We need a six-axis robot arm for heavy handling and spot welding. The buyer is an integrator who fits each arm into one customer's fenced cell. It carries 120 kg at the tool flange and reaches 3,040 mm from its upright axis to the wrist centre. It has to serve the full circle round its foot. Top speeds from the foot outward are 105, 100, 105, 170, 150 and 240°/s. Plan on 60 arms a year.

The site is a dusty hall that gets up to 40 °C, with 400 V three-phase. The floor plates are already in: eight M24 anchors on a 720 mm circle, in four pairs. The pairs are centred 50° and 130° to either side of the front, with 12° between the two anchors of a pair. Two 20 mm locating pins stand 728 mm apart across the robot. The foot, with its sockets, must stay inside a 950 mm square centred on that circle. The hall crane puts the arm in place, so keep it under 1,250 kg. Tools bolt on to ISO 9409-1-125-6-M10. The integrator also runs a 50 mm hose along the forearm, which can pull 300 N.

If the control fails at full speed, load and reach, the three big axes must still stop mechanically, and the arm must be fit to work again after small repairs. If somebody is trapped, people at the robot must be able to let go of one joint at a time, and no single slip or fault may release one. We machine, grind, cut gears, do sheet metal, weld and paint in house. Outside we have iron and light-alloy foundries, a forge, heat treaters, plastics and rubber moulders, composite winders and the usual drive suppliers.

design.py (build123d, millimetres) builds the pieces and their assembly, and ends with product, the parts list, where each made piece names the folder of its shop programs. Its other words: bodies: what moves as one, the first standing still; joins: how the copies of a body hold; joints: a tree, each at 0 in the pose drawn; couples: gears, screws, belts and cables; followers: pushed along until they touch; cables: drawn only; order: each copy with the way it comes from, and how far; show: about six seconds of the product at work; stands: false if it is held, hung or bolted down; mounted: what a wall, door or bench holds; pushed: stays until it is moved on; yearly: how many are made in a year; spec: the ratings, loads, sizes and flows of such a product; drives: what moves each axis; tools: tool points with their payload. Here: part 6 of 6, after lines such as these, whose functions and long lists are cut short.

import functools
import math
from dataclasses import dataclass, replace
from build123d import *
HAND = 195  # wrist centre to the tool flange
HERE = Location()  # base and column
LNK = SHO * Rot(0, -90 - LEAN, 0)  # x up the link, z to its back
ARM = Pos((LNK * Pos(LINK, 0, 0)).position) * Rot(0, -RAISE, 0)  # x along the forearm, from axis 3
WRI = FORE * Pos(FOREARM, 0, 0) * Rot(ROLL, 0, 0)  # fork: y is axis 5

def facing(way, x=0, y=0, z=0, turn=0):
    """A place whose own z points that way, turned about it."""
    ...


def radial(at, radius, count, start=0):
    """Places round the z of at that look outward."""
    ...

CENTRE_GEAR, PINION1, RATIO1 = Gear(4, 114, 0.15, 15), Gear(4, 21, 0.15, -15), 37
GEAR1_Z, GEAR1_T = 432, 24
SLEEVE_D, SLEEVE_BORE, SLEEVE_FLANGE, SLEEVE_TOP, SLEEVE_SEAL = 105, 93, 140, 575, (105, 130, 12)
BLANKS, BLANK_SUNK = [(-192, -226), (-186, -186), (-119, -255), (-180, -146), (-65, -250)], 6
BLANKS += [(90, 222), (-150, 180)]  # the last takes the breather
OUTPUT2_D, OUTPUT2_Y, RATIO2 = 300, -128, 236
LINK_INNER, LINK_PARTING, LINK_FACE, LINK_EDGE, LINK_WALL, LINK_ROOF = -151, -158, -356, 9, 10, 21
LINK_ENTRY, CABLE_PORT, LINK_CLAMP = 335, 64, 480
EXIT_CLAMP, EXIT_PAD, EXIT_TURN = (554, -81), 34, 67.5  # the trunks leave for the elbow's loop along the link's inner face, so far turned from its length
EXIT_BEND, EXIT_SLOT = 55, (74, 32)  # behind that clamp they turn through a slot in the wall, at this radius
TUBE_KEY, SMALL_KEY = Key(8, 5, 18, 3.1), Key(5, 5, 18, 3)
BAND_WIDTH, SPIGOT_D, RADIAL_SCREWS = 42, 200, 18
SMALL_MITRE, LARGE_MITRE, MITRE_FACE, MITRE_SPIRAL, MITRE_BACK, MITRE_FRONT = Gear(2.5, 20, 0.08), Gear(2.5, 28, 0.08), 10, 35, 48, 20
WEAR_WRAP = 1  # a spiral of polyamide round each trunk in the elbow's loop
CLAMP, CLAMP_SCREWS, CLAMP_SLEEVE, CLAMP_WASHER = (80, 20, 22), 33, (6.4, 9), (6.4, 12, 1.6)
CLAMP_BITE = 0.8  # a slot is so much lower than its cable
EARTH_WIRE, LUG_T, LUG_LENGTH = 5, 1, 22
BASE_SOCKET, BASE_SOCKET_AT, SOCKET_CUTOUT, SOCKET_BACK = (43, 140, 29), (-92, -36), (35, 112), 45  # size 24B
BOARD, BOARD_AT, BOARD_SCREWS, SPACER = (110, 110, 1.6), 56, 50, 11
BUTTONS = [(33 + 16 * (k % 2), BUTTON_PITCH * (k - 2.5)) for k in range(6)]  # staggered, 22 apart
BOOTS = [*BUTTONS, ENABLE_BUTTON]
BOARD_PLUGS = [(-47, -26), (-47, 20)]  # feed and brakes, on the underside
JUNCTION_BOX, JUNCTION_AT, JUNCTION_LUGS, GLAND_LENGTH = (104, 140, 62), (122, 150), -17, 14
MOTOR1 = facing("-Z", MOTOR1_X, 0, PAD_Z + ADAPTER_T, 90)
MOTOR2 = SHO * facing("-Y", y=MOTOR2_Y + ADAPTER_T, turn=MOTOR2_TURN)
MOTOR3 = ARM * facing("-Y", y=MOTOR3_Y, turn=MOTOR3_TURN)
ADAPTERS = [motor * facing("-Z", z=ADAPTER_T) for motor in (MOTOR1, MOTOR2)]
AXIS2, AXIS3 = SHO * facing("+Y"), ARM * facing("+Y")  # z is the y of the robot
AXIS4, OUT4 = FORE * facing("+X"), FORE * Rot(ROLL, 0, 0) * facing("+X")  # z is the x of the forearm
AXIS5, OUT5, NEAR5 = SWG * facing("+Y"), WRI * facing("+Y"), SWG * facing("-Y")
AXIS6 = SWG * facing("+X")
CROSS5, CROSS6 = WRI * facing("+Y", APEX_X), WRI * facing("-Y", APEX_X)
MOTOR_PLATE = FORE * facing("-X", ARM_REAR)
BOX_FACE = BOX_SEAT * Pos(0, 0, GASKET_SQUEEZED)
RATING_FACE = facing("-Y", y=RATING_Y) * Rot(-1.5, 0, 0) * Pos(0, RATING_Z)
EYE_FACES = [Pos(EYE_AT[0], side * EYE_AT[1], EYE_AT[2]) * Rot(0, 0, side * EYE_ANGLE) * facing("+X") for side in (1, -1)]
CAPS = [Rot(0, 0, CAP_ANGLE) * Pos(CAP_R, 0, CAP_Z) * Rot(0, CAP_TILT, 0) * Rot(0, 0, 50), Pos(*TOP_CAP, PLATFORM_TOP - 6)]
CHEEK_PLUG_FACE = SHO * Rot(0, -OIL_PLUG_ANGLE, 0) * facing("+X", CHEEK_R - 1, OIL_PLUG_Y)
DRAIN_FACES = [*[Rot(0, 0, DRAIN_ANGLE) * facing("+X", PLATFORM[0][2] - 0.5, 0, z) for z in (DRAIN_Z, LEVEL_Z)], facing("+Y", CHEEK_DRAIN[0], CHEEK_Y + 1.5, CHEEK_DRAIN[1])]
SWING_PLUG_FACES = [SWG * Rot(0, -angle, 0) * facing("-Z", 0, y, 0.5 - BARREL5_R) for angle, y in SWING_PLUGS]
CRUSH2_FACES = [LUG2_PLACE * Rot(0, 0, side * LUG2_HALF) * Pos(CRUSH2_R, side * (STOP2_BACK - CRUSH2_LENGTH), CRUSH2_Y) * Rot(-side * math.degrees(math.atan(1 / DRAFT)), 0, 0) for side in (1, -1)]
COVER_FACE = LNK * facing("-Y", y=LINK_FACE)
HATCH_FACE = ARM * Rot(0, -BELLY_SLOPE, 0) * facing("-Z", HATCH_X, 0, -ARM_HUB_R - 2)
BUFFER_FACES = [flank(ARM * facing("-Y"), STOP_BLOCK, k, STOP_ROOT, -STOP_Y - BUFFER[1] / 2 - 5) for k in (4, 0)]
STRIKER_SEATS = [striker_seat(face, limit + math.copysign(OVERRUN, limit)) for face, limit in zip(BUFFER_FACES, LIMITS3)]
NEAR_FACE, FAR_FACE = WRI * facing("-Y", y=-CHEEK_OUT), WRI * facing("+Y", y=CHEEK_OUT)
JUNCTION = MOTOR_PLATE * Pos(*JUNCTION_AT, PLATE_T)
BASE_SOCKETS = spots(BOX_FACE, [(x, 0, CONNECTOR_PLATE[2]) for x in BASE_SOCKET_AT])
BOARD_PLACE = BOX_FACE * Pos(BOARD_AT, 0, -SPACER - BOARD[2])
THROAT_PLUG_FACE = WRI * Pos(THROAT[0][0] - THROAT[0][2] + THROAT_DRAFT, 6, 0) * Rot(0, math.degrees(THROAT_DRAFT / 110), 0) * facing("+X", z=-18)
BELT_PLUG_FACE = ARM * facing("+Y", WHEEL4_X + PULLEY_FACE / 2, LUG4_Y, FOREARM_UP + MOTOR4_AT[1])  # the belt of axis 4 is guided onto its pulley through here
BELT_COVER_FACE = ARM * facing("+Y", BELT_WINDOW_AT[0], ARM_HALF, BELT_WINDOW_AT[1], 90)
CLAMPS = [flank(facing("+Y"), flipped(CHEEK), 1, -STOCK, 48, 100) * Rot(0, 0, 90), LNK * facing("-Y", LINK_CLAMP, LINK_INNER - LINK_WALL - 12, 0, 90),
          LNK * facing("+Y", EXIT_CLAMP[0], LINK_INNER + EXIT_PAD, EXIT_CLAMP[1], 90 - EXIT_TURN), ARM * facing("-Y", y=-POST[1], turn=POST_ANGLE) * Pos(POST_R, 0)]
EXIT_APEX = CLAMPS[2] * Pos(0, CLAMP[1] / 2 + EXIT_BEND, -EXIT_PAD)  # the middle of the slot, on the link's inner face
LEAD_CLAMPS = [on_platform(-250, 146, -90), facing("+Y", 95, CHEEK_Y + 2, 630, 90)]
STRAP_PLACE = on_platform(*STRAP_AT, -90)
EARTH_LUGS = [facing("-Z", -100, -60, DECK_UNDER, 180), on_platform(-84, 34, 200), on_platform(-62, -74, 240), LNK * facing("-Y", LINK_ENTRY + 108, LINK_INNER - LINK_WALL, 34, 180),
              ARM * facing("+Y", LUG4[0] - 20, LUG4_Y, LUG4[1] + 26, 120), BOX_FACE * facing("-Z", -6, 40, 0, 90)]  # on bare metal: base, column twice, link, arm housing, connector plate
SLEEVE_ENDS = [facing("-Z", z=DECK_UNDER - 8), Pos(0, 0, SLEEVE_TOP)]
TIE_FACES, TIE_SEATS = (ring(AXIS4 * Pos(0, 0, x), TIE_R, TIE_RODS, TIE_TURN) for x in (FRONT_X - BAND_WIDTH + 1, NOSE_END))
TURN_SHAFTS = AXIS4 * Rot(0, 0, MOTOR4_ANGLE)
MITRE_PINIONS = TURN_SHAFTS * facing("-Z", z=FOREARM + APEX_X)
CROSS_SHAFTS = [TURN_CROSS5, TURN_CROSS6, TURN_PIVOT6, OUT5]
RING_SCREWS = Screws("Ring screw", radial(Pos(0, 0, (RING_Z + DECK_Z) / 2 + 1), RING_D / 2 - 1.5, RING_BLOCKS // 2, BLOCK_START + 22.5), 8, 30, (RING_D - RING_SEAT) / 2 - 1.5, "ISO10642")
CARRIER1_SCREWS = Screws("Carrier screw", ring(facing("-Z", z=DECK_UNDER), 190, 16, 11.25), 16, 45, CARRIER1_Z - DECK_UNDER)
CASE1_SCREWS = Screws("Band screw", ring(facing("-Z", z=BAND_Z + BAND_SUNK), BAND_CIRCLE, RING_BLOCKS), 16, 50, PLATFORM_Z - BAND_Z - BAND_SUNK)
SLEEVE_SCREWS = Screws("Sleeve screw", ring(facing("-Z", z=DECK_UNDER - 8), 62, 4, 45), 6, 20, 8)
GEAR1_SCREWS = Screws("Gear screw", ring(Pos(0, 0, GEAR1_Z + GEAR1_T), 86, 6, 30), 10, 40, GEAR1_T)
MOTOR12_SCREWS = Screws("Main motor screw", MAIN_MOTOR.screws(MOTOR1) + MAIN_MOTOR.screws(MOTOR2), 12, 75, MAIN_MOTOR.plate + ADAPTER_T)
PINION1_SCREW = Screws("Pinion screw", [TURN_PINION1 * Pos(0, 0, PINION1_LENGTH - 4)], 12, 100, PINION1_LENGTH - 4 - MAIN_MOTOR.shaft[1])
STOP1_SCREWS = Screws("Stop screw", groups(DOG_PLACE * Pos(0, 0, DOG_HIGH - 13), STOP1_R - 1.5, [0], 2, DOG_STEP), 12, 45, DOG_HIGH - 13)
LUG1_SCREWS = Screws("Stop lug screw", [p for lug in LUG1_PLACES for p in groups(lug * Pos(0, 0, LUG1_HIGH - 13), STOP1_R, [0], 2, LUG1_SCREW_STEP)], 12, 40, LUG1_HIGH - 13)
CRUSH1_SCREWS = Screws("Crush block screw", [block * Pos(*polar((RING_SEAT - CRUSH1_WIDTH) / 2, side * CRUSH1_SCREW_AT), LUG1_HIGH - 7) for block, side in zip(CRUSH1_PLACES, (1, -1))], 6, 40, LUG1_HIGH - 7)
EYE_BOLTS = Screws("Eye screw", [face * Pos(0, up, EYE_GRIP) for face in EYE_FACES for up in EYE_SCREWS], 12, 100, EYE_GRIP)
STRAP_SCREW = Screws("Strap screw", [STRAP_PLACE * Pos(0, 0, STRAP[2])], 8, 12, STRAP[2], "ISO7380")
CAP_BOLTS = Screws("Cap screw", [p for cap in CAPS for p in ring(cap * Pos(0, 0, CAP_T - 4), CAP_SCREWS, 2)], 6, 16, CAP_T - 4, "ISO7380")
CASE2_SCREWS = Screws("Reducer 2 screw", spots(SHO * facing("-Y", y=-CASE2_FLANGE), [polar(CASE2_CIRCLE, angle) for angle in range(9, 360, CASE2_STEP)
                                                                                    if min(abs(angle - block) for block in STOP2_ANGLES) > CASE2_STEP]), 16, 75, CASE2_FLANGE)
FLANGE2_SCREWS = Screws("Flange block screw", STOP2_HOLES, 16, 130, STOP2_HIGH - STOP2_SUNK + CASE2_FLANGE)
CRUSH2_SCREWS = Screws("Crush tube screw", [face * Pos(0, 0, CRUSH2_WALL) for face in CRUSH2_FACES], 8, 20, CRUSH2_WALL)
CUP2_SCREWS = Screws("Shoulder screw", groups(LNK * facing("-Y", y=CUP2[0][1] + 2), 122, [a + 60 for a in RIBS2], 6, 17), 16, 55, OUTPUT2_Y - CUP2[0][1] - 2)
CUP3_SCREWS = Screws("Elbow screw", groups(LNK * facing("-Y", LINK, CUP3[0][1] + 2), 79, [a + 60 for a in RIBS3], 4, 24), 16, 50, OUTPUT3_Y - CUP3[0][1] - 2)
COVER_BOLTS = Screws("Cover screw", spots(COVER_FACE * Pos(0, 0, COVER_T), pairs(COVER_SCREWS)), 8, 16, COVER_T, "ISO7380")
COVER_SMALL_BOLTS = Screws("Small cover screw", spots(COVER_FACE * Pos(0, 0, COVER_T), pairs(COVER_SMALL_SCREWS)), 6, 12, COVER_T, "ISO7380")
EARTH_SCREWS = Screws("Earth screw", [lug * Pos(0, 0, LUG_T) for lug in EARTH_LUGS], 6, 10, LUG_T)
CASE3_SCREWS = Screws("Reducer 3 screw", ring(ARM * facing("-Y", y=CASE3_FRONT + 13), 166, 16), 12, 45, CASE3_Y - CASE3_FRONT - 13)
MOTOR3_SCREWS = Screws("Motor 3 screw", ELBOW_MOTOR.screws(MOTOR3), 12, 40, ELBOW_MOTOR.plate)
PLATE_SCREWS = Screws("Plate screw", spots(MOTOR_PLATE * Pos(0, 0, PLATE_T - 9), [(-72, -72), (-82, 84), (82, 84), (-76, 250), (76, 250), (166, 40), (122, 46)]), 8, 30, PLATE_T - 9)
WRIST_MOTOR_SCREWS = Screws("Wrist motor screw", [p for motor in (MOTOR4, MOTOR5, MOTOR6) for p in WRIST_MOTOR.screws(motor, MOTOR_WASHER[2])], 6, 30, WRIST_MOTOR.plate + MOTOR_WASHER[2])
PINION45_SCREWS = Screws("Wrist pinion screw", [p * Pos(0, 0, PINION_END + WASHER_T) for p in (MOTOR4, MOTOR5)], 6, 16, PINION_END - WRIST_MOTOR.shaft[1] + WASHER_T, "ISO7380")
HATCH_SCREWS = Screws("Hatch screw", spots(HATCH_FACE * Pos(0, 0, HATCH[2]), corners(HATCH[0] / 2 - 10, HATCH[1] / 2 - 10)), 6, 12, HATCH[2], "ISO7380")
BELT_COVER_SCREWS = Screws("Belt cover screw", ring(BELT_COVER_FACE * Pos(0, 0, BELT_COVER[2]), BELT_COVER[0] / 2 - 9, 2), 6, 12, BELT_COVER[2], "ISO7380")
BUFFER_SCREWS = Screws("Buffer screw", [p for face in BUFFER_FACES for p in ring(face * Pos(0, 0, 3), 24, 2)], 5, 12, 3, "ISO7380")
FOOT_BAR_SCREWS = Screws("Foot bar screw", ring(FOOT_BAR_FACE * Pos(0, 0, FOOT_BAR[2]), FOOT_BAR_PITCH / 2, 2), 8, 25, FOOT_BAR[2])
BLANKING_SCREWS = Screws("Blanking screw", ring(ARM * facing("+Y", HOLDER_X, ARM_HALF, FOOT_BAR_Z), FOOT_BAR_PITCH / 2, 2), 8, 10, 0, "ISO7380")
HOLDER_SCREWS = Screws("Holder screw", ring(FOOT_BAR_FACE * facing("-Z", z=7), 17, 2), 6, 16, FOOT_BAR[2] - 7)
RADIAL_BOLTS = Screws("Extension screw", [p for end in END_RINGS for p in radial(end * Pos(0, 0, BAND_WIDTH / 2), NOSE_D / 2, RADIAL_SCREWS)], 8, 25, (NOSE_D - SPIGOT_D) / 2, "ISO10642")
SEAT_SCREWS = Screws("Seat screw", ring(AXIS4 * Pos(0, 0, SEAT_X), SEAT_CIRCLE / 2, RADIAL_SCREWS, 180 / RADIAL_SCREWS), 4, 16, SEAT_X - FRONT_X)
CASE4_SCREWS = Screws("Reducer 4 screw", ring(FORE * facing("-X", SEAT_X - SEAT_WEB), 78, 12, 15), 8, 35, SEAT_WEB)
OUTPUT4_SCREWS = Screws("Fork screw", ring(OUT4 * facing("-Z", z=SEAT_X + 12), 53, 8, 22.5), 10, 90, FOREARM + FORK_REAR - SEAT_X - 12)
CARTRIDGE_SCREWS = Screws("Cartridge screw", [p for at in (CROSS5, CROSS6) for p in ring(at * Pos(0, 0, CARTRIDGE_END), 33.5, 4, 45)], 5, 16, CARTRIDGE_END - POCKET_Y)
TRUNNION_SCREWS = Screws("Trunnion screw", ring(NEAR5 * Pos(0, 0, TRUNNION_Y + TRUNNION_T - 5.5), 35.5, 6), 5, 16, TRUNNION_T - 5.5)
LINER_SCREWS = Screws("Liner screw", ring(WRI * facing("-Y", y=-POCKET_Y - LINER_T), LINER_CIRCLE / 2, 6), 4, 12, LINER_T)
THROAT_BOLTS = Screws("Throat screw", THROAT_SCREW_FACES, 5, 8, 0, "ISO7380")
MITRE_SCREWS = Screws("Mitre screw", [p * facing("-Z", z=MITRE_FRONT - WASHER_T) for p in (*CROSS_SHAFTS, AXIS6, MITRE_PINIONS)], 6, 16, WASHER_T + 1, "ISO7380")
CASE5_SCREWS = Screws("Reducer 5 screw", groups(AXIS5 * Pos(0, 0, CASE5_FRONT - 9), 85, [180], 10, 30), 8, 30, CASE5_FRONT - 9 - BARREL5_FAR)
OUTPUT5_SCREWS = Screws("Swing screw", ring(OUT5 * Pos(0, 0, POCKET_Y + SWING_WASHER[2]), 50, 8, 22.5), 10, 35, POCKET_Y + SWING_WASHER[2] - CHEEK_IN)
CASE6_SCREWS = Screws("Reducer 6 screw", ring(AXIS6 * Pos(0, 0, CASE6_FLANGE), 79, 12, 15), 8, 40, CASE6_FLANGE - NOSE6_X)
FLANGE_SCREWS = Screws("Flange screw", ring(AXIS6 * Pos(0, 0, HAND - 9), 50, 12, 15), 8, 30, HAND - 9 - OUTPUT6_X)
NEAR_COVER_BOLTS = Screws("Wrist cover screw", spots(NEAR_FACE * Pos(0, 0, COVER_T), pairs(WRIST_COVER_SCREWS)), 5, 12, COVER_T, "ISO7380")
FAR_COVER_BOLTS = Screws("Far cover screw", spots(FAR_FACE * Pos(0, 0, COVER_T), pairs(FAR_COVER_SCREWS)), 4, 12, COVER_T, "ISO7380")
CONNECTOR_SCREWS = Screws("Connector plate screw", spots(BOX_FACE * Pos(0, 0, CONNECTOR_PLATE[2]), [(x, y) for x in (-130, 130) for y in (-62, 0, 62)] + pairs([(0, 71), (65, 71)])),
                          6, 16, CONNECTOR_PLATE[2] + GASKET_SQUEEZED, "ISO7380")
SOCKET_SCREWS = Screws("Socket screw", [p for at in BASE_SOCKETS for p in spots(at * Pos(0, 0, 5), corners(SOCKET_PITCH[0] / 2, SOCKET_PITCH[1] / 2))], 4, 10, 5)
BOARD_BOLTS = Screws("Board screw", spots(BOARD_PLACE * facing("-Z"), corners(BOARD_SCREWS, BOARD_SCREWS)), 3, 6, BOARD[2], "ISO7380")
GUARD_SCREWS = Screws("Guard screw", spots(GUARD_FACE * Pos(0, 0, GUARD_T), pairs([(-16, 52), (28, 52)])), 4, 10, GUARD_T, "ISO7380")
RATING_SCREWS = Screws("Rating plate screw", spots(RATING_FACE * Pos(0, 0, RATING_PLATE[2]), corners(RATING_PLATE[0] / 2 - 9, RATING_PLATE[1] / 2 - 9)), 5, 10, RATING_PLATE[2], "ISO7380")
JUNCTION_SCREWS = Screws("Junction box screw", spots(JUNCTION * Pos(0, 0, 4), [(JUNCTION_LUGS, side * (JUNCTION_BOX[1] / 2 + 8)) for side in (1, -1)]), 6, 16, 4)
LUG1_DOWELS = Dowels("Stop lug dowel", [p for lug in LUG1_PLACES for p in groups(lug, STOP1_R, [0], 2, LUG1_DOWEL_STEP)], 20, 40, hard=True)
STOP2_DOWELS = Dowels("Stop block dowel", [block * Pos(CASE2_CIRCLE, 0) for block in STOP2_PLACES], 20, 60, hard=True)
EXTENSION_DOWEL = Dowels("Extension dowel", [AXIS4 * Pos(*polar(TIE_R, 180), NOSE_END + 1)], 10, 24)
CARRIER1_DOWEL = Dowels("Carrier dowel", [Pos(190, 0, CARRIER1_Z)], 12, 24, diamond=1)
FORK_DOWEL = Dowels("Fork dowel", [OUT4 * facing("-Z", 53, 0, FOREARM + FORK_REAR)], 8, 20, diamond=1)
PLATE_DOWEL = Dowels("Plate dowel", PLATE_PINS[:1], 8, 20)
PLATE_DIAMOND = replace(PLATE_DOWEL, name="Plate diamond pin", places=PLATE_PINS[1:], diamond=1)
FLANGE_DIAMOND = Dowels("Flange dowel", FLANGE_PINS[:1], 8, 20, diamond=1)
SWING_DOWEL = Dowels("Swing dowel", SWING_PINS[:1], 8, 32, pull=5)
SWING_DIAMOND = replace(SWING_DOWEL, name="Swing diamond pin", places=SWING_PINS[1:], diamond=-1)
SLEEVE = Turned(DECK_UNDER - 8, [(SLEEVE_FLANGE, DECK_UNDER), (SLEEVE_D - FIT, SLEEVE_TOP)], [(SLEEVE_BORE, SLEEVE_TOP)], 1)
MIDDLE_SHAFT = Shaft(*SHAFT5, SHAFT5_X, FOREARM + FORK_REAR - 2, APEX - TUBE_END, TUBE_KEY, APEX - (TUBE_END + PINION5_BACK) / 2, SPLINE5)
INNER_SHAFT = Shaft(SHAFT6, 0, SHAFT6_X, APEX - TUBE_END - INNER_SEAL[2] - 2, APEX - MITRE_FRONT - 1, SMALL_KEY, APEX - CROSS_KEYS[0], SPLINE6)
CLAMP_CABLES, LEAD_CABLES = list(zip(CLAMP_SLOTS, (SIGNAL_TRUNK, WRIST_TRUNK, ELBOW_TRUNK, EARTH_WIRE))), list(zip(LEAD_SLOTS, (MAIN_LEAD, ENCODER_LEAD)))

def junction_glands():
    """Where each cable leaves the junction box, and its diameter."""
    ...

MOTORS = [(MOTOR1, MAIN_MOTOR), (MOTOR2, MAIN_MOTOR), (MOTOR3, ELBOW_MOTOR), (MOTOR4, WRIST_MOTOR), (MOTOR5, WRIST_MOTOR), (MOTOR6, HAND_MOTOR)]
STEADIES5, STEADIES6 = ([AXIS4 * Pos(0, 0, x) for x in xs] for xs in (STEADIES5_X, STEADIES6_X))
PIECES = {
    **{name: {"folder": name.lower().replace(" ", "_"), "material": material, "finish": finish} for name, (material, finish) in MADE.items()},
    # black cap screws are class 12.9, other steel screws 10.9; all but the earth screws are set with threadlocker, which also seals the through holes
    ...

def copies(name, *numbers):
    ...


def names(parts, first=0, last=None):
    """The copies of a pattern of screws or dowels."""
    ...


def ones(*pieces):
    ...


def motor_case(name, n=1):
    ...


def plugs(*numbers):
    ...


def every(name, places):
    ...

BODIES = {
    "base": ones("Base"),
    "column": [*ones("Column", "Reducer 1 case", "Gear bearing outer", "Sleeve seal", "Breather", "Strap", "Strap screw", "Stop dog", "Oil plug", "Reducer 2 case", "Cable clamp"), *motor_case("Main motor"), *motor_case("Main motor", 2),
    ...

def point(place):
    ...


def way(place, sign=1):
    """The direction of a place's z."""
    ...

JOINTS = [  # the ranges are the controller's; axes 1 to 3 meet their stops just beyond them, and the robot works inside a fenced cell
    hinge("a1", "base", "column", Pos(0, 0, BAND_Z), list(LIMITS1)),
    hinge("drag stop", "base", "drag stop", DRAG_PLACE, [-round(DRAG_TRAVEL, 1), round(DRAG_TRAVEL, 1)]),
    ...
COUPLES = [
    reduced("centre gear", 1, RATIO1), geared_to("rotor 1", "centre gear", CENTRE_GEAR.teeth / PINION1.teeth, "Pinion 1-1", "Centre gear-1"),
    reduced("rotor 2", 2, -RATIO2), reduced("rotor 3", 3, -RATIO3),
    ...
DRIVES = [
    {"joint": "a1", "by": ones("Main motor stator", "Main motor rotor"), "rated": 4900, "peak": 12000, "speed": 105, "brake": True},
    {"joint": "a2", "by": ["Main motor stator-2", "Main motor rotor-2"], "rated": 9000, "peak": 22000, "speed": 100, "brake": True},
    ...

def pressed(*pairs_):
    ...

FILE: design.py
JOINS = [
    *pressed(("Gear bearing inner", "Reducer 1 input"), ("Sleeve seal", "Column"), ("Hub seal", "Motor adapter"), ("Hub seal-2", "Motor adapter-2"),
             ("Wheel 4 bearing inner", "Wheel 4"), ("Pulley bearing inner", "Shaft pulley"), ("Pulley bearing inner-2", "Shaft pulley"), ("Tube bearing inner", "Middle shaft"),
             ("Swing bearing outer", "Bearing liner"), ("Hollow mitre gear", "Middle shaft"), ("Small mitre gear", "Inner shaft"),
             ("Large mitre gear", "Cross shaft"), ("Small left mitre gear", "Cross shaft-2"), ("Small left mitre gear-2", "Cross shaft-3"), ("Small mitre gear-2", "Reducer 6 input"),
             ("Tube seal", "Reducer 4 carrier"), ("Inner seal", "Middle shaft"), ("Cross seal", "Cartridge"), ("Cross seal-2", "Cartridge-2"), ("Cross seal-3", "Trunnion"), ("Cross seal-4", "Wrist fork"),
             ("Cross bearing inner-7", "Inner shaft"), ("Outer shaft", "Reducer 4 input"), ("Coupling", "Hand motor rotor"),
             ("Carrier dowel", "Base"), ("Link dowel", "Reducer 2 carrier"), ("Link dowel-2", "Reducer 3 carrier"),
             ("Plate dowel", "Arm housing"), ("Plate diamond pin", "Arm housing"), ("Fork dowel", "Wrist fork"), ("Flange dowel", "Reducer 6 carrier"),
             ("Swing dowel", "Wrist fork"), ("Swing diamond pin", "Wrist fork"), ("Extension dowel", "Arm housing")),
    *pressed(*[(f"Cross bearing inner-{n}", f"Cross shaft-{(n + 1) // 2}") for n in range(1, 7)]),
    *pressed(*[(name, "Connector plate") for name in copies("Standoff", 1, 2, 3, 4) + ones("Selector") + every("Button boot", BOOTS)]),
    *[[name, "Connector plate-1", "glue"] for name in every("Light pipe", BUTTONS)],  # set in silicone, which seals them
    *[join for steady, places, shaft, tube in (("Middle steady", STEADIES5, "Middle shaft-1", "Outer shaft-1"), ("Inner steady", STEADIES6, "Inner shaft-1", "Middle shaft-1"))
      for n in range(1, len(places) + 1) for join in ([f"{steady} inner-{n}", shaft, "glue"], *pressed((f"{steady} outer-{n}", f"{steady} ring-{n}"), (f"{steady} ring-{n}", tube)))],
    ["Carbon tube-1", "End ring-1", "glue"], ["Carbon tube-1", "End ring-2", "glue"], *[[name, "Wrist fork-1", "glue"] for name in copies("Cheek plug", 1, 2)],
    *pressed(*[(name, "Base") for name in names(LUG1_DOWELS)], *[(name, "Reducer 2 case") for name in names(STOP2_DOWELS)], *[(name, "Link arm") for name in copies("Striker", 1, 2)]),
    ["Snap ring-1", "Hollow mitre gear-1", "snap"], ["Circlip-1", "Inner shaft-1", "snap"], ["Tube circlip-1", "Middle shaft-1", "snap"],
    *[[f"Input {axis} snap ring-1", f"Reducer {axis} carrier-1", "snap"] for axis in (4, 6)],
    *[[name, "Cable sleeve-1", "glue"] for name in copies("Sleeve bush", 1, 2)], ["Port bush-1", "Link arm-1", "glue"],
]


def put(what, place=None, travel=0, sign=1):
    """A step of the order: it comes in along the z of place."""
    return {"put": [what] if isinstance(what, str) else what, **({"from": way(place, sign), "travel": travel} if place else {})}


def drive_in(parts, first=0, last=None):
    """Screws or dowels go in along their axes, those that look the same way in one step."""
    steps = {}
    for name, place in list(zip(names(parts), parts.places))[first:last]:
        steps.setdefault(tuple(round(v, 3) for v in way(place)), put([], place, parts.length + 5))["put"].append(name)
    return list(steps.values())


def unit(name, steps, place, travel, sign=1):
    """Built on the bench, then put in as one."""
    return [{"group": name, "steps": steps}, put(f"@{name}", place, travel, sign)]


def reducer(axis):
    return ones(*[f"Reducer {axis} {part}" for part in ("case", "carrier", "input")])


def whole_motor(name, n=1):
    return motor_case(name, n) + [f"{name} rotor-{n}"]


def bearing(name, n=1):
    return [f"{name} inner-{n}", f"{name} outer-{n}"]


def adapter_steps(n):
    return [put(f"Motor adapter-{n}"), put(f"Hub seal-{n}", ADAPTERS[n - 1], 20), put(f"Adapter O-ring-{n}", ADAPTERS[n - 1], 10, -1), put(whole_motor("Main motor", n), ADAPTERS[n - 1], 100)]


def input_steps(axis, motor):
    """The input shaft comes loose with its reducer, and is screwed to the motor first."""
    return [put(f"Reducer {axis} input-1", motor, 90), put(f"Input screw-{axis - 1}", motor, 220)]


def key_step(name, place):
    return put(name, place * facing("+X"), 10)


def cartridge_steps(n, housing):
    """A cross shaft in its two bearings and its seal."""
    place = CROSS_SHAFTS[n - 1]
    return [put(f"Cross shaft-{n}"), put(bearing("Cross bearing", 2 * n - 1), place, 45, -1),
            *unit(f"housing {n}", [put(housing), put(f"Cross seal-{n}", place, 25, -1), put(f"Pilot O-ring-{n}", place, 60, -1)], place, 105),
            put(bearing("Cross bearing", 2 * n), place, 45), put(f"Cross shim-{n}", place, 35, -1), key_step(copies("Small key", 2 * n, 2 * n + 1), place)]


def end_steps(n, place):
    return [put(f"End washer-{n}", place, 6, -1), *drive_in(MITRE_SCREWS, n - 1, n)]


def mitre_steps(n, gear, place):
    """The gear is pressed on with its shaft's other end on the anvil, so that no load passes through a bearing; the end screw keeps it."""
    return [put(gear, place, 35, -1), *end_steps(n, place)]


def into_mesh(name, steps, place, travel, hand, *gears):
    """A unit with spiral mitre gears, which turns as their teeth go in."""
    cone = sum(gear.pitch_r * math.sqrt(2) - MITRE_FACE / 2 for gear in gears) / len(gears)
    return [{"group": name, "steps": steps}, {"put": [f"@{name}"], "path": [[length * v for v in way(place)] for length in (MITRE_FACE, travel - MITRE_FACE)],
                                              "lead": round(hand * 2 * math.pi * cone / math.tan(math.radians(MITRE_SPIRAL))), "at": point(place)}]


def belt_steps(n, shafts, face):
    return [put(copies("Pulley", *shafts), face, 45), put(f"Idler-{3 - n}", face, 50), put(f"Belt-{n}", face, 35), put(copies("Pulley washer", *shafts), face, 12),
            put(copies("Pulley screw", *shafts), face, 25), put(f"Idler screw-{3 - n}", face, 65)]


def earth_steps(*numbers):
    return [step for n in numbers for step in (put(f"Earth lug-{n}", EARTH_LUGS[n - 1], 15), *drive_in(EARTH_SCREWS, n - 1, n))]


def plug_steps(name, faces, first=1):
    return [put(f"{name}-{n}", face, 20) for n, face in enumerate(faces, first)]


def steady_steps(name, places, shaft):
    """They slide on from the rear, the foremost first."""
    return [step for n in range(len(places), 0, -1) for step in unit(f"{name} {n}".lower(), [put(bearing(name, n)), put(f"{name} ring-{n}", AXIS4, 12)],
                                                                     AXIS4, round((AXIS4.inverse() * places[n - 1]).position.Z) - shaft.start + 10, -1)]


def wrist_motor_steps(n, steps):
    """Motor 4, 5 or 6, with what its shaft carries."""
    first = 4 * (n - 4)
    return [*unit(f"motor {n}", steps, AXIS4, 80, -1), put(copies("Motor washer", *range(first + 1, first + 5)), AXIS4, 10, -1), *drive_in(WRIST_MOTOR_SCREWS, first, first + 4)]


def pulley_steps(n, pulley):
    return [put(whole_motor("Wrist motor", n)), put(pulley, AXIS4, 45), put(f"End washer-{n + 6}", AXIS4, 30), *drive_in(PINION45_SCREWS, n - 1, n)]


def clamp_steps(n, name, place, travel):
    return [put(name, place, travel), *[put(copies(f"Clamp {piece}", 2 * n - 1, 2 * n), place, 45) for piece in ("sleeve", "washer", "screw")]]


BASE_STEPS = [
    put("Base-1"), put("Cable sleeve-1", HERE, 600, -1), *drive_in(SLEEVE_SCREWS), *drive_in(CARRIER1_DOWEL),
    *drive_in(LUG1_DOWELS), put(copies("Stop lug", 1, 2), HERE, 70), *drive_in(LUG1_SCREWS), put(copies("Crush block", 1, 2), HERE, 70), *drive_in(CRUSH1_SCREWS),
    put("Drag stop-1", HERE, 70), put("Axis ring-1", HERE, 100), *drive_in(RING_SCREWS),
    *unit("column", [
        put("Column-1"), put("Sleeve seal-1", HERE, 150, -1),
        *unit("reducer 1", [put(reducer(1)), put("Sleeve O-ring-1", HERE, 25, -1), put("Stop dog-1", HERE, 80, -1), *drive_in(STOP1_SCREWS),
                            put("Centre gear-1", HERE, 75), *drive_in(GEAR1_SCREWS), put(bearing("Gear bearing"), HERE, 25)], HERE, 135, -1), *drive_in(CASE1_SCREWS)], HERE, 320),
    *drive_in(CARRIER1_SCREWS), *[put(f"Sleeve bush-{n + 1}", end, 20) for n, end in enumerate(SLEEVE_ENDS)], *earth_steps(1, 2, 3)]
COLUMN_STEPS = [
    *[put(f"Lifting eye-{n + 1}", face, 20) for n, face in enumerate(EYE_FACES)], *drive_in(EYE_BOLTS),
    put(every("Inspection plug", BLANKS[:-1]) + ["Breather-1"], HERE, 25), *[put(f"{piece}-{n + 1}", cap, 25) for n, cap in enumerate(CAPS) for piece in ("Cap O-ring", "Filler cap")], *drive_in(CAP_BOLTS),
    put("Oil plug-1", CHEEK_PLUG_FACE, 20), *plug_steps("Small plug", DRAIN_FACES), put("Strap-1", STRAP_PLACE, 10), *drive_in(STRAP_SCREW),
    {"group": "motor 1", "steps": [*adapter_steps(1), put("Pinion 1-1", MOTOR1, 90), put("Pinion washer-1", MOTOR1, 15), *drive_in(PINION1_SCREW)]},
    {"put": ["@motor 1"], "path": [[0, 0, GEAR1_T + 3], [0, 0, 120]], "lead": round(PINION1.lead, 1), "at": point(MOTOR1)}, *drive_in(MOTOR12_SCREWS, 0, 4),  # it turns into mesh
    put(reducer(2)[:2], AXIS2, 360, -1), *drive_in(CASE2_SCREWS), *drive_in(STOP2_DOWELS), put(copies("Stop block", 1, 2), AXIS2, 90, -1), *drive_in(FLANGE2_SCREWS),
    *unit("motor 2", [*adapter_steps(2), *input_steps(2, MOTOR2)], AXIS2, 280), *drive_in(MOTOR12_SCREWS, 4), put("Link dowel-1", AXIS2, 20, -1),
    *unit("link", [put("Link arm-1"), *plug_steps("Crush tube", CRUSH2_FACES), *drive_in(CRUSH2_SCREWS), *plug_steps("Striker", STRIKER_SEATS),
                   put("Port bush-1", AXIS2, 20), *earth_steps(4)], AXIS2, 70, -1), *drive_in(CUP2_SCREWS)]
ARM_STEPS = [
    put("Arm housing-1"), put(reducer(3)[:2], AXIS3, 240, -1), *drive_in(CASE3_SCREWS), put("Link dowel-2", AXIS3, 20, -1),
    *unit("motor 3", [put(whole_motor("Elbow motor")), *input_steps(3, MOTOR3)], AXIS3, 210), *drive_in(MOTOR3_SCREWS),
    put("Buffer-1", BUFFER_FACES[0], 10), put("Buffer-2", BUFFER_FACES[1], 10), *drive_in(BUFFER_SCREWS), *earth_steps(5),
    *unit("hose holder", [put("Hose holder-1"), put("Foot bar-1", AXIS3, 10), *drive_in(HOLDER_SCREWS)], AXIS3, 20, -1), *drive_in(FOOT_BAR_SCREWS), *drive_in(BLANKING_SCREWS),
    *clamp_steps(6, "Cable clamp-4", CLAMPS[3], 30)]
EXTENSION_STEPS = [
    put(every("Tie rod", TIE_FACES), AXIS4, 40), *drive_in(EXTENSION_DOWEL),
    *unit("extension", [put("Carbon tube-1"), put("End ring-1", AXIS4, 70, -1), put("End ring-2", AXIS4, 70)], AXIS4, 460),
    *[put(every(piece, TIE_FACES), AXIS4, 50) for piece in ("Tie washer", "Tie nut")], *drive_in(RADIAL_BOLTS, 0, RADIAL_SCREWS)]
DRIVE_STEPS = [  # the shafts' ends stand in the open belt chamber, and each hub slides on its spline by itself
    *unit("wheel 4", [put("Wheel 4-1"), put(bearing("Wheel 4 bearing"), AXIS4, 50)], AXIS4, 110, -1), put("Axis 4 belt-1", AXIS4, 55, -1),
    *unit("shaft pulley", [put("Shaft pulley-1"), put(bearing("Pulley bearing"), AXIS4, 50), put(bearing("Pulley bearing", 2), AXIS4, 20, -1)], AXIS4, 80, -1), put("Drive belt-1", AXIS4, 45, -1),
    *drive_in(PLATE_DOWEL), *drive_in(PLATE_DIAMOND), put("Motor plate-1", AXIS4, 30, -1), *drive_in(PLATE_SCREWS),
    *wrist_motor_steps(4, pulley_steps(1, "Motor 4 pulley-1")), *wrist_motor_steps(5, pulley_steps(2, "Motor pulley-1")), *wrist_motor_steps(6, [put(whole_motor("Hand motor")), put("Coupling-1", AXIS4, 45)]),
    put("Oil plug-3", BELT_PLUG_FACE, 20), put("Belt cover-1", BELT_COVER_FACE, 10), *drive_in(BELT_COVER_SCREWS), put("Junction box-1", MOTOR_PLATE, 30), *drive_in(JUNCTION_SCREWS)]
INPUT6_STEPS = [  # the input shaft comes loose with its reducer, and stands on the press's anvil for its gear; its snap ring goes over the neck first
    put("Reducer 6 input-1"), put("Input 6 snap ring-1", AXIS6, 85, -1), put("Cross shim-4", AXIS6, 35, -1), key_step("Small key-10", AXIS6), *mitre_steps(5, "Small mitre gear-2", AXIS6)]
SWING_STEPS = [
    put("Swing housing-1"), *plug_steps("Small plug", SWING_PLUG_FACES, 4), put(reducer(5), AXIS5, 85), *drive_in(CASE5_SCREWS),
    *unit("reducer 6", [put(reducer(6)[:2]), *drive_in(FLANGE_DIAMOND), *unit("input 6", INPUT6_STEPS, AXIS6, 60, -1)], AXIS6, 125), *drive_in(CASE6_SCREWS), put("Tool flange-1", AXIS6, 20), *drive_in(FLANGE_SCREWS)]
SHAFT_STEPS = [
    put("Middle shaft-1"), put("Tube circlip-1", AXIS4, 50), put(bearing("Tube bearing"), AXIS4, 50), put("Tube shim-1", AXIS4, 30), key_step("Tube key-2", TURN_SHAFTS), put("Hollow mitre gear-1", AXIS4, 30),
    *unit("inner shaft", [put("Inner shaft-1"), *steady_steps("Inner steady", STEADIES6, INNER_SHAFT)], AXIS4, 1600),
    put("Inner seal-1", AXIS4, 50), put("Circlip-1", AXIS4, 45), put(bearing("Cross bearing", 7), AXIS4, 45), put("Snap ring-1", AXIS4, 35), put("Cross shim-5", AXIS4, 35),
    {"put": ["Small key-1"], "path": [[(SMALL_KEY.sunk + 0.5) * v for v in way(TURN_SHAFTS * facing("+X"))], [30 * v for v in way(AXIS4)]]}, *mitre_steps(6, "Small mitre gear-1", MITRE_PINIONS)]
OUTER_SHAFT_STEPS = [  # the hollow input comes loose with reducer 4, and is pressed on the shaft on the bench
    put("Outer shaft-1"), key_step("Tube key-1", TURN_SHAFTS), put("Reducer 4 input-1", AXIS4, 40)]
WRIST_STEPS = [
    put("Wrist fork-1"), put(copies("Cheek plug", 1, 2), WRI, 20, -1), put("Oil plug-2", THROAT_PLUG_FACE, 20), *drive_in(THROAT_BOLTS),
    {"put": ["Large mitre gear-1"], "path": [[33 * v for v in way(CROSS6)], [160 * v for v in way(AXIS4, -1)]]},
    *unit("cartridge 5", cartridge_steps(1, "Cartridge-1"), CROSS5, 145), *drive_in(CARTRIDGE_SCREWS, 0, 4), *end_steps(1, CROSS5),
    *unit("cartridge 6", [*cartridge_steps(2, "Cartridge-2"), *mitre_steps(2, "Small left mitre gear-1", CROSS6)], CROSS6, 150), *drive_in(CARTRIDGE_SCREWS, 4),
    *unit("swing housing", SWING_STEPS, AXIS4, 210), put(names(SWING_DOWEL) + names(SWING_DIAMOND), OUT5, 85), put(every("Swing washer", OUTPUT5_SCREWS.places), OUT5, 50), *drive_in(OUTPUT5_SCREWS),
    *unit("pulley shaft", [put("Cross shaft-4"), key_step("Small key-8", OUT5)], OUT5, 145), *end_steps(4, OUT5),
    put("Cross seal-4", OUT5, 60), put("Spacer sleeve-1", OUT5, 45), key_step("Small key-9", OUT5),
    *into_mesh("trunnion", [*cartridge_steps(3, "Trunnion-1"), *mitre_steps(3, "Small left mitre gear-2", NEAR5)], NEAR5, 150, -1, SMALL_MITRE), *drive_in(TRUNNION_SCREWS),
    *unit("liner", [put("Bearing liner-1"), put(bearing("Swing bearing"), NEAR5, 25, -1)], NEAR5, 70), *drive_in(LINER_SCREWS),
    *belt_steps(1, (1, 4), FAR_FACE), *belt_steps(2, (2, 3), NEAR_FACE),
    put("Far cover-1", FAR_FACE, 10), *drive_in(FAR_COVER_BOLTS), put("Wrist cover-1", NEAR_FACE, 10), *drive_in(NEAR_COVER_BOLTS),
    *into_mesh("shafts", SHAFT_STEPS, MITRE_PINIONS, 110, 1, SMALL_MITRE, LARGE_MITRE), *drive_in(FORK_DOWEL),
    *unit("reducer 4", [put(reducer(4)[:2]), put("Tube seal-1", AXIS4, 15)], AXIS4, 1510, -1), *drive_in(OUTPUT4_SCREWS),
    put("Reducer seat-1", AXIS4, 1420, -1), *drive_in(CASE4_SCREWS), *steady_steps("Middle steady", STEADIES5, MIDDLE_SHAFT),
    *unit("outer shaft", OUTER_SHAFT_STEPS, AXIS4, 1490, -1), put("Input 4 snap ring-1", AXIS4, 1420, -1)]
SEAT_STEPS = [{"put": [name], "path": [[(SEAT_SCREWS.length + 5) * v for v in way(AXIS4)], [150 * v for v in way(outward)]]}  # in from the side, behind the fork
              for name, outward in zip(names(SEAT_SCREWS), radial(AXIS4, 0, RADIAL_SCREWS, 180 / RADIAL_SCREWS))]
ORDER = [
    *unit("base", BASE_STEPS, HERE, 10), *COLUMN_STEPS,
    *unit("arm", ARM_STEPS, AXIS3, 50), *drive_in(CUP3_SCREWS), *EXTENSION_STEPS,
    *unit("wrist", WRIST_STEPS, AXIS4, 1420), *SEAT_STEPS, *drive_in(RADIAL_BOLTS, RADIAL_SCREWS), *DRIVE_STEPS, put("Hatch-1", HATCH_FACE, 10), *drive_in(HATCH_SCREWS),
    *[put(plugs(n + 1), place, 15) for n, (place, motor) in enumerate(MOTORS)],
    *clamp_steps(1, "Lead clamp-1", LEAD_CLAMPS[0], 30), *clamp_steps(2, "Lead clamp-2", LEAD_CLAMPS[1], 30), *clamp_steps(3, "Cable clamp-1", CLAMPS[0], 30),
    *clamp_steps(4, "Cable clamp-2", CLAMPS[1], 200), *clamp_steps(5, "Cable clamp-3", CLAMPS[2], 30),
    put("Link cover-1", COVER_FACE, 10), *drive_in(COVER_BOLTS), *drive_in(COVER_SMALL_BOLTS), put("Gasket-1", BOX_FACE, 10),
    *unit("connector plate", [put("Connector plate-1"), put(copies("Standoff", 1, 2, 3, 4), BOX_FACE, 20), put(every("Button boot", BOOTS) + every("Light pipe", BUTTONS) + ones("Selector"), BOX_FACE, 20),
                              put("Button guard-1", BOX_FACE, 10), *drive_in(GUARD_SCREWS),
                              put(copies("Base socket", 1, 2), BOX_FACE, 60), *drive_in(SOCKET_SCREWS), *earth_steps(6), put("Brake board-1", BOX_FACE, 20, -1), *drive_in(BOARD_BOLTS)], BOX_FACE, 50),
    *drive_in(CONNECTOR_SCREWS), put("Rating plate-1", RATING_FACE, 10), *drive_in(RATING_SCREWS)]

# Supply, from the controller's cabinet through the two base sockets:
#   400 V three-phase from six servo drives: motors 1 and 2 (30 A, 73 A peak) each on a lead of 4 x 6 + 2 x 1 mm2; motor 3 (20 A, 48 A peak) on the elbow trunk,
#     4 x 4 + 2 x 0.75 mm2; motors 4 to 6 (6 A, 16 A peak) on the wrist trunk, 12 x 1.5 + 6 x 0.75 mm2; from the junction box each on its own lead. Earth runs in each lead.
#     The trunks are PUR robot cable, made for flexing at 7.5 diameters.
#     At 1.5 Nm/A motor 2 generates 357 V at its top speed of 3933 rpm. Each drive guards its motor by a current limit and the thermistor.
#   Earth, 6 mm2, each end on a screw of its own: from socket 1 to the base, to the connector plate and through the sleeve to the column; from the column,
#     clamped beside the trunks and tied to them, to the link; from the junction box's earth terminal to the arm housing.
#   24 V, 10 A for the brakes, which draw 5.2 A: socket 2, feed cable, brake board, return cable, the brake pair of each motor's lead. On the board each brake has
#     its own fuse, a switch in either pole, and a suppressor that stops its current in 45 ms. Two channels must agree to free a brake: its own
#     output of the controller, or its button, closes the lower switch; the stop circuit's enabling output closes all the upper ones,
#     and the enabling button only that of the joint on the selector.
#   8 V, 1 A for encoders and thermistors, from the drives: an encoder lead each for motors 1 and 2; the signal trunk and the junction box for motors 3 to 6.
#   Stop, category 1: the drives brake the axes and hold them, the two-channel stop circuit in the cabinet cuts the 24 V feed, and 0.3 s later, when the springs have
#     closed the brakes, it takes the torque off. If the mains fail, the drives' capacitors bridge that time. The feed is dead whenever the drives are off,
#     but the selector, turned from 0, calls this stop and then feeds the board from a 7 Ah battery in the cabinet. No fan: the motors shed their heat through their cases and flanges.
def station(body, frame, spot, heading):
    return [body, point(frame * Pos(*spot)), [round(v, 5) for v in ((frame * Pos(*heading)).position - frame.position).normalized()]]


def cable(d, *stations):
    return {"d": d, "finish": "black rubber", "through": list(stations)}


def plug_end(body, n, side):
    place, motor = MOTORS[n - 1]
    return station(body, place * motor.socket(side), (0, 0, motor.plug(side).length), (0, 0, -1))


def gland_end(name, sign=1):
    return station("arm", JUNCTION * junction_glands()[name][0], (0, 0, GLAND_LENGTH), (0, 0, sign))


def up_axis_1(socket, height, x, y):
    """From a base socket up through the sleeve, where it twists."""
    start = station("base", BASE_SOCKETS[socket], (0, height, -SOCKET_BACK), (0, 0, -1))
    return [start, station("base", HERE, (x - 120, y + 10, start[1][2] + 15), (1, -0.1, 0.2)), station("base", HERE, (x, y, SLEEVE.start - 5), (0, 0, 1)),
            station("column", HERE, (x, y, SLEEVE_TOP + 5), (0, 0, 1))]

def clamped(body, clamp, slot, d, sign=-1):
    return [station(body, clamp, (slot, end * sign * CLAMP[1] / 2, (d - CLAMP_BITE) / 2), (0, sign, 0)) for end in (-1, 1)]


def motor_1_lead(slot, d, side, socket, x, y):
    lane = 12 * side
    return cable(d, *up_axis_1(socket, 18 * socket, x, y), station("column", HERE, (-105, 72 + y, 655 + lane), (-0.8, 1, -0.1)), *clamped("column", LEAD_CLAMPS[0], slot, d),
                 station("column", HERE, (-385 - lane, 120 + lane, 650), (-0.5, -0.6, 1)), plug_end("column", 1, side))


def motor_2_lead(slot, d, side, socket, x, y):
    lane = 12 * side
    return cable(d, *up_axis_1(socket, 28 + 18 * socket, x, y), station("column", HERE, (-62, 112, 682 + lane), (-0.2, 1, 0.15)), station("column", HERE, (-8, 209, 666 + lane), (1, 0.25, -0.35)),
                 *clamped("column", LEAD_CLAMPS[1], slot, d), station("column", HERE, (188, 290, 652 + lane), (0, 1, 0.3)), plug_end("column", 2, side))


def shoulder_loop(slot):
    """Slack round the back of reducer 2, and into the link."""
    return [station("column", HERE, (-54 + 1.3 * slot, 20 + 0.5 * slot, 1076), (-0.3, -0.1, 1)), station("link", LNK, (642, -8 + 1.3 * slot, 100), (0, -0.1, -1)),
            station("link", LNK, (LINK_ENTRY + 100, -28, slot), (-1, -0.1, 0)), station("link", LNK, (LINK_ENTRY - 6, OUTPUT2_Y + 2, 0.9 * slot + 2), (0, -1, 0))]


def link_exit(slot, d):
    """From the clamp inside the link, round through the slot."""
    middle = EXIT_PAD + (d - CLAMP_BITE) / 2 - EXIT_BEND
    return [station("link", EXIT_APEX, (slot, -EXIT_BEND, middle - EXIT_BEND), (0, 1, 0)), station("link", EXIT_APEX, (slot, 0, middle), (0, 0, 1))]


def elbow_loop(slot, d):
    """1040 long between its clamps; it swings free behind link and arm, and is bent to a radius of 130, or of 115 at the very end of the range"""
    bends = (("link", -128, -108, -568, 178), ("link", -313, -104, -515, 139), ("link", -365, -104, -413, 93), ("arm", -324, -110, -306, 45), ("arm", -142, -124, -247, 1))  # x, y, z, heading
    return [clamped("link", CLAMPS[2], slot, d)[1], *[station(body, ARM * Pos(x, y, z) * Rot(0, -heading, 0), (0, 0, -slot), (1, 0, 0)) for body, x, y, z, heading in bends],
            clamped("arm", CLAMPS[3], slot, d, 1)[0]]


def trunk(name, socket, height, slot, d, x, y):
    """Clamped on the cheek, in and on the link, and under the arm's hub, with a slack loop at axes 2 and 3."""
    return cable(d, *up_axis_1(socket, height, x, y), *clamped("column", CLAMPS[0], slot, d), *shoulder_loop(slot),
                 station("link", LNK, (LINK_ENTRY + 62, LINK_INNER - 47, slot), (1, 0, 0)), *clamped("link", CLAMPS[1], slot, d), *link_exit(slot, d), clamped("link", CLAMPS[2], slot, d)[0],
                 *elbow_loop(slot, d), clamped("arm", CLAMPS[3], slot, d, 1)[1], station("arm", CLAMPS[3], (slot, 74, -58), (0, 0, -1)),
                 station("arm", CLAMPS[3], (slot, 6, -131), (0, -1, -0.05)), station("arm", ARM, (-185, 92 + 1.6 * slot, -205 - slot), (-1, 0.4, 0.6)), gland_end(name, -1))


def wear_wrap(slot, d):
    return cable(d + 2 * WEAR_WRAP, *elbow_loop(slot, d)) | {"finish": "black plastic"}


def lug_end(body, n, sign):
    return station(body, EARTH_LUGS[n - 1], (LUG_LENGTH, 0, EARTH_WIRE / 2 + 1.2), (sign, 0, 0))


def earth_terminal(x):
    return station("base", BASE_SOCKETS[0], (x, 48, -SOCKET_BACK), (0, 0, -1))


def earth_wire(*stations):
    return cable(EARTH_WIRE, *stations) | {"finish": "#4a6a1c plastic"}


def arm_lead(n, side, *stations):
    name = f"{'power' if side > 0 else 'encoder'} {n}"
    return cable(junction_glands()[name][1], gland_end(name), *[station("arm", MOTOR_PLATE, *at_) for at_ in stations], plug_end("arm", n, side))


CABLES = [
    motor_1_lead(*LEAD_CABLES[0], 1, 0, -26, -14), motor_1_lead(*LEAD_CABLES[1], -1, 1, -30, 4), motor_2_lead(*LEAD_CABLES[0], 1, 0, -10, 26), motor_2_lead(*LEAD_CABLES[1], -1, 1, -10, 8),
    trunk("signal trunk", 1, -46, *CLAMP_CABLES[0], 22, -16), trunk("wrist trunk", 0, -28, *CLAMP_CABLES[1], 26, 6), trunk("elbow trunk", 0, -46, *CLAMP_CABLES[2], 10, 28),
    *[wear_wrap(*lane) for lane in CLAMP_CABLES[:3]],
    arm_lead(3, 1, ((249, 170, -15), (0, -0.3, -1))), arm_lead(3, -1, ((268, 180, -15), (0.15, 0.7, -1))),
    arm_lead(4, 1, ((186, 50, 166), (0.2, -1, 0.1))), arm_lead(4, -1, ((192, 10, 160), (0.1, -1, 0.1))),
    arm_lead(5, 1, ((30, 100, 146), (-1, -0.1, 0)), ((-64, 112, 160), (-0.6, 1, 0.5))), arm_lead(5, -1, ((30, 84, 134), (-1, -0.1, 0)), ((-76, 130, 150), (0, 1, 0.3))),
    arm_lead(6, 1, ((190, 34, 150), (0, -1, 0.1)), ((188, -72, 140), (-0.1, -1, 0)), ((120, -120, 160), (-1, 0, 0.4))),
    arm_lead(6, -1, ((200, 60, 140), (0, -1, 0)), ((198, -76, 120), (-0.2, -1, 0)), ((110, -118, 130), (-1, 0, 0.3))),
    *[cable(6, station("base", BASE_SOCKETS[socket], (0, y / 2, -SOCKET_BACK), (0, 0, -1)), station("base", BOX_FACE, ((BASE_SOCKET_AT[socket] + BOARD_AT + x) / 2, 0.75 * y, -165), (1, 0, 0)),
            station("base", BOARD_PLACE, (x, y, -10), (0, 0, 1))) for socket, (x, y) in zip((1, 0), BOARD_PLUGS)],
    earth_wire(earth_terminal(0), station("base", HERE, (-215, -30, 175), (1, -1, 1)), lug_end("base", 1, -1)),
    earth_wire(earth_terminal(11), station("base", BOX_FACE, (-48, 58, -84), (1, 0, 0)), station("base", BOX_FACE, (-8, -16, -40), (0, -0.6, 1)), lug_end("base", 6, -1)),
    earth_wire(earth_terminal(-11), *up_axis_1(0, 46, 4, -28)[1:], station("column", HERE, (-50, -84, 640), (-1, -1.2, -0.2)), lug_end("column", 3, -1)),
    earth_wire(lug_end("column", 2, 1), station("column", HERE, (-150, 30, 580), (0, 1, 0.6)), station("column", HERE, (-70, 62, 600), (1, 0, 0.1)),
               station("column", HERE, (30, 68, 660), (0.5, 0, 1)), *clamped("column", CLAMPS[0], *CLAMP_CABLES[3]), *shoulder_loop(25)[:3],
               station("link", LNK, (LINK_ENTRY + 14, LINK_INNER - 4, 14), (0, -1, 0)), station("link", LNK, (LINK_ENTRY + 44, LINK_INNER - 34, 30), (1, 0, 0.2)), lug_end("link", 4, -1)),
    earth_wire(gland_end("earth"), station("arm", MOTOR_PLATE, (222, 96, -10), (0, -0.3, -1)), lug_end("arm", 5, -1))]


product = {
    "name": "Six-axis articulated robot arm, 120 kg",
    "yearly": 60,
    "pieces": PIECES,
    "bodies": BODIES,
    "joins": JOINS,
    "joints": JOINTS,
    "couples": COUPLES,
    "followers": [{"joint": "drag stop", "between": ones("Drag stop", "Stop dog"), "pushed": True}],
    "drives": DRIVES,
    "tools": [{"on": "Tool flange-1", "at": point(AXIS6 * Pos(0, 0, HAND)), "payload_kg": 120}],
    "cables": CABLES,
    "order": ORDER,
    "show": [
        {"move": {"a1": -40, "a2": 62, "a3": -8, "a4": 20, "a5": 24}, "seconds": 1.6},
        {"move": {"a1": -40, "a2": 25, "a3": -5, "a4": 20, "a5": 58, "a6": 90}, "seconds": 1},
        {"move": {"a1": 70, "a2": 45, "a3": -25, "a4": 170, "a5": -95, "a6": 340}, "seconds": 1.8},
        {"move": {"a1": 0, "a2": 0, "a3": 0, "a4": 0, "a5": 0, "a6": 0}, "seconds": 1.8}],
    "stands": False,
    "mounted": ["Base-1"],
    "spec": {"grams": 1000000, "volts": 400},
}
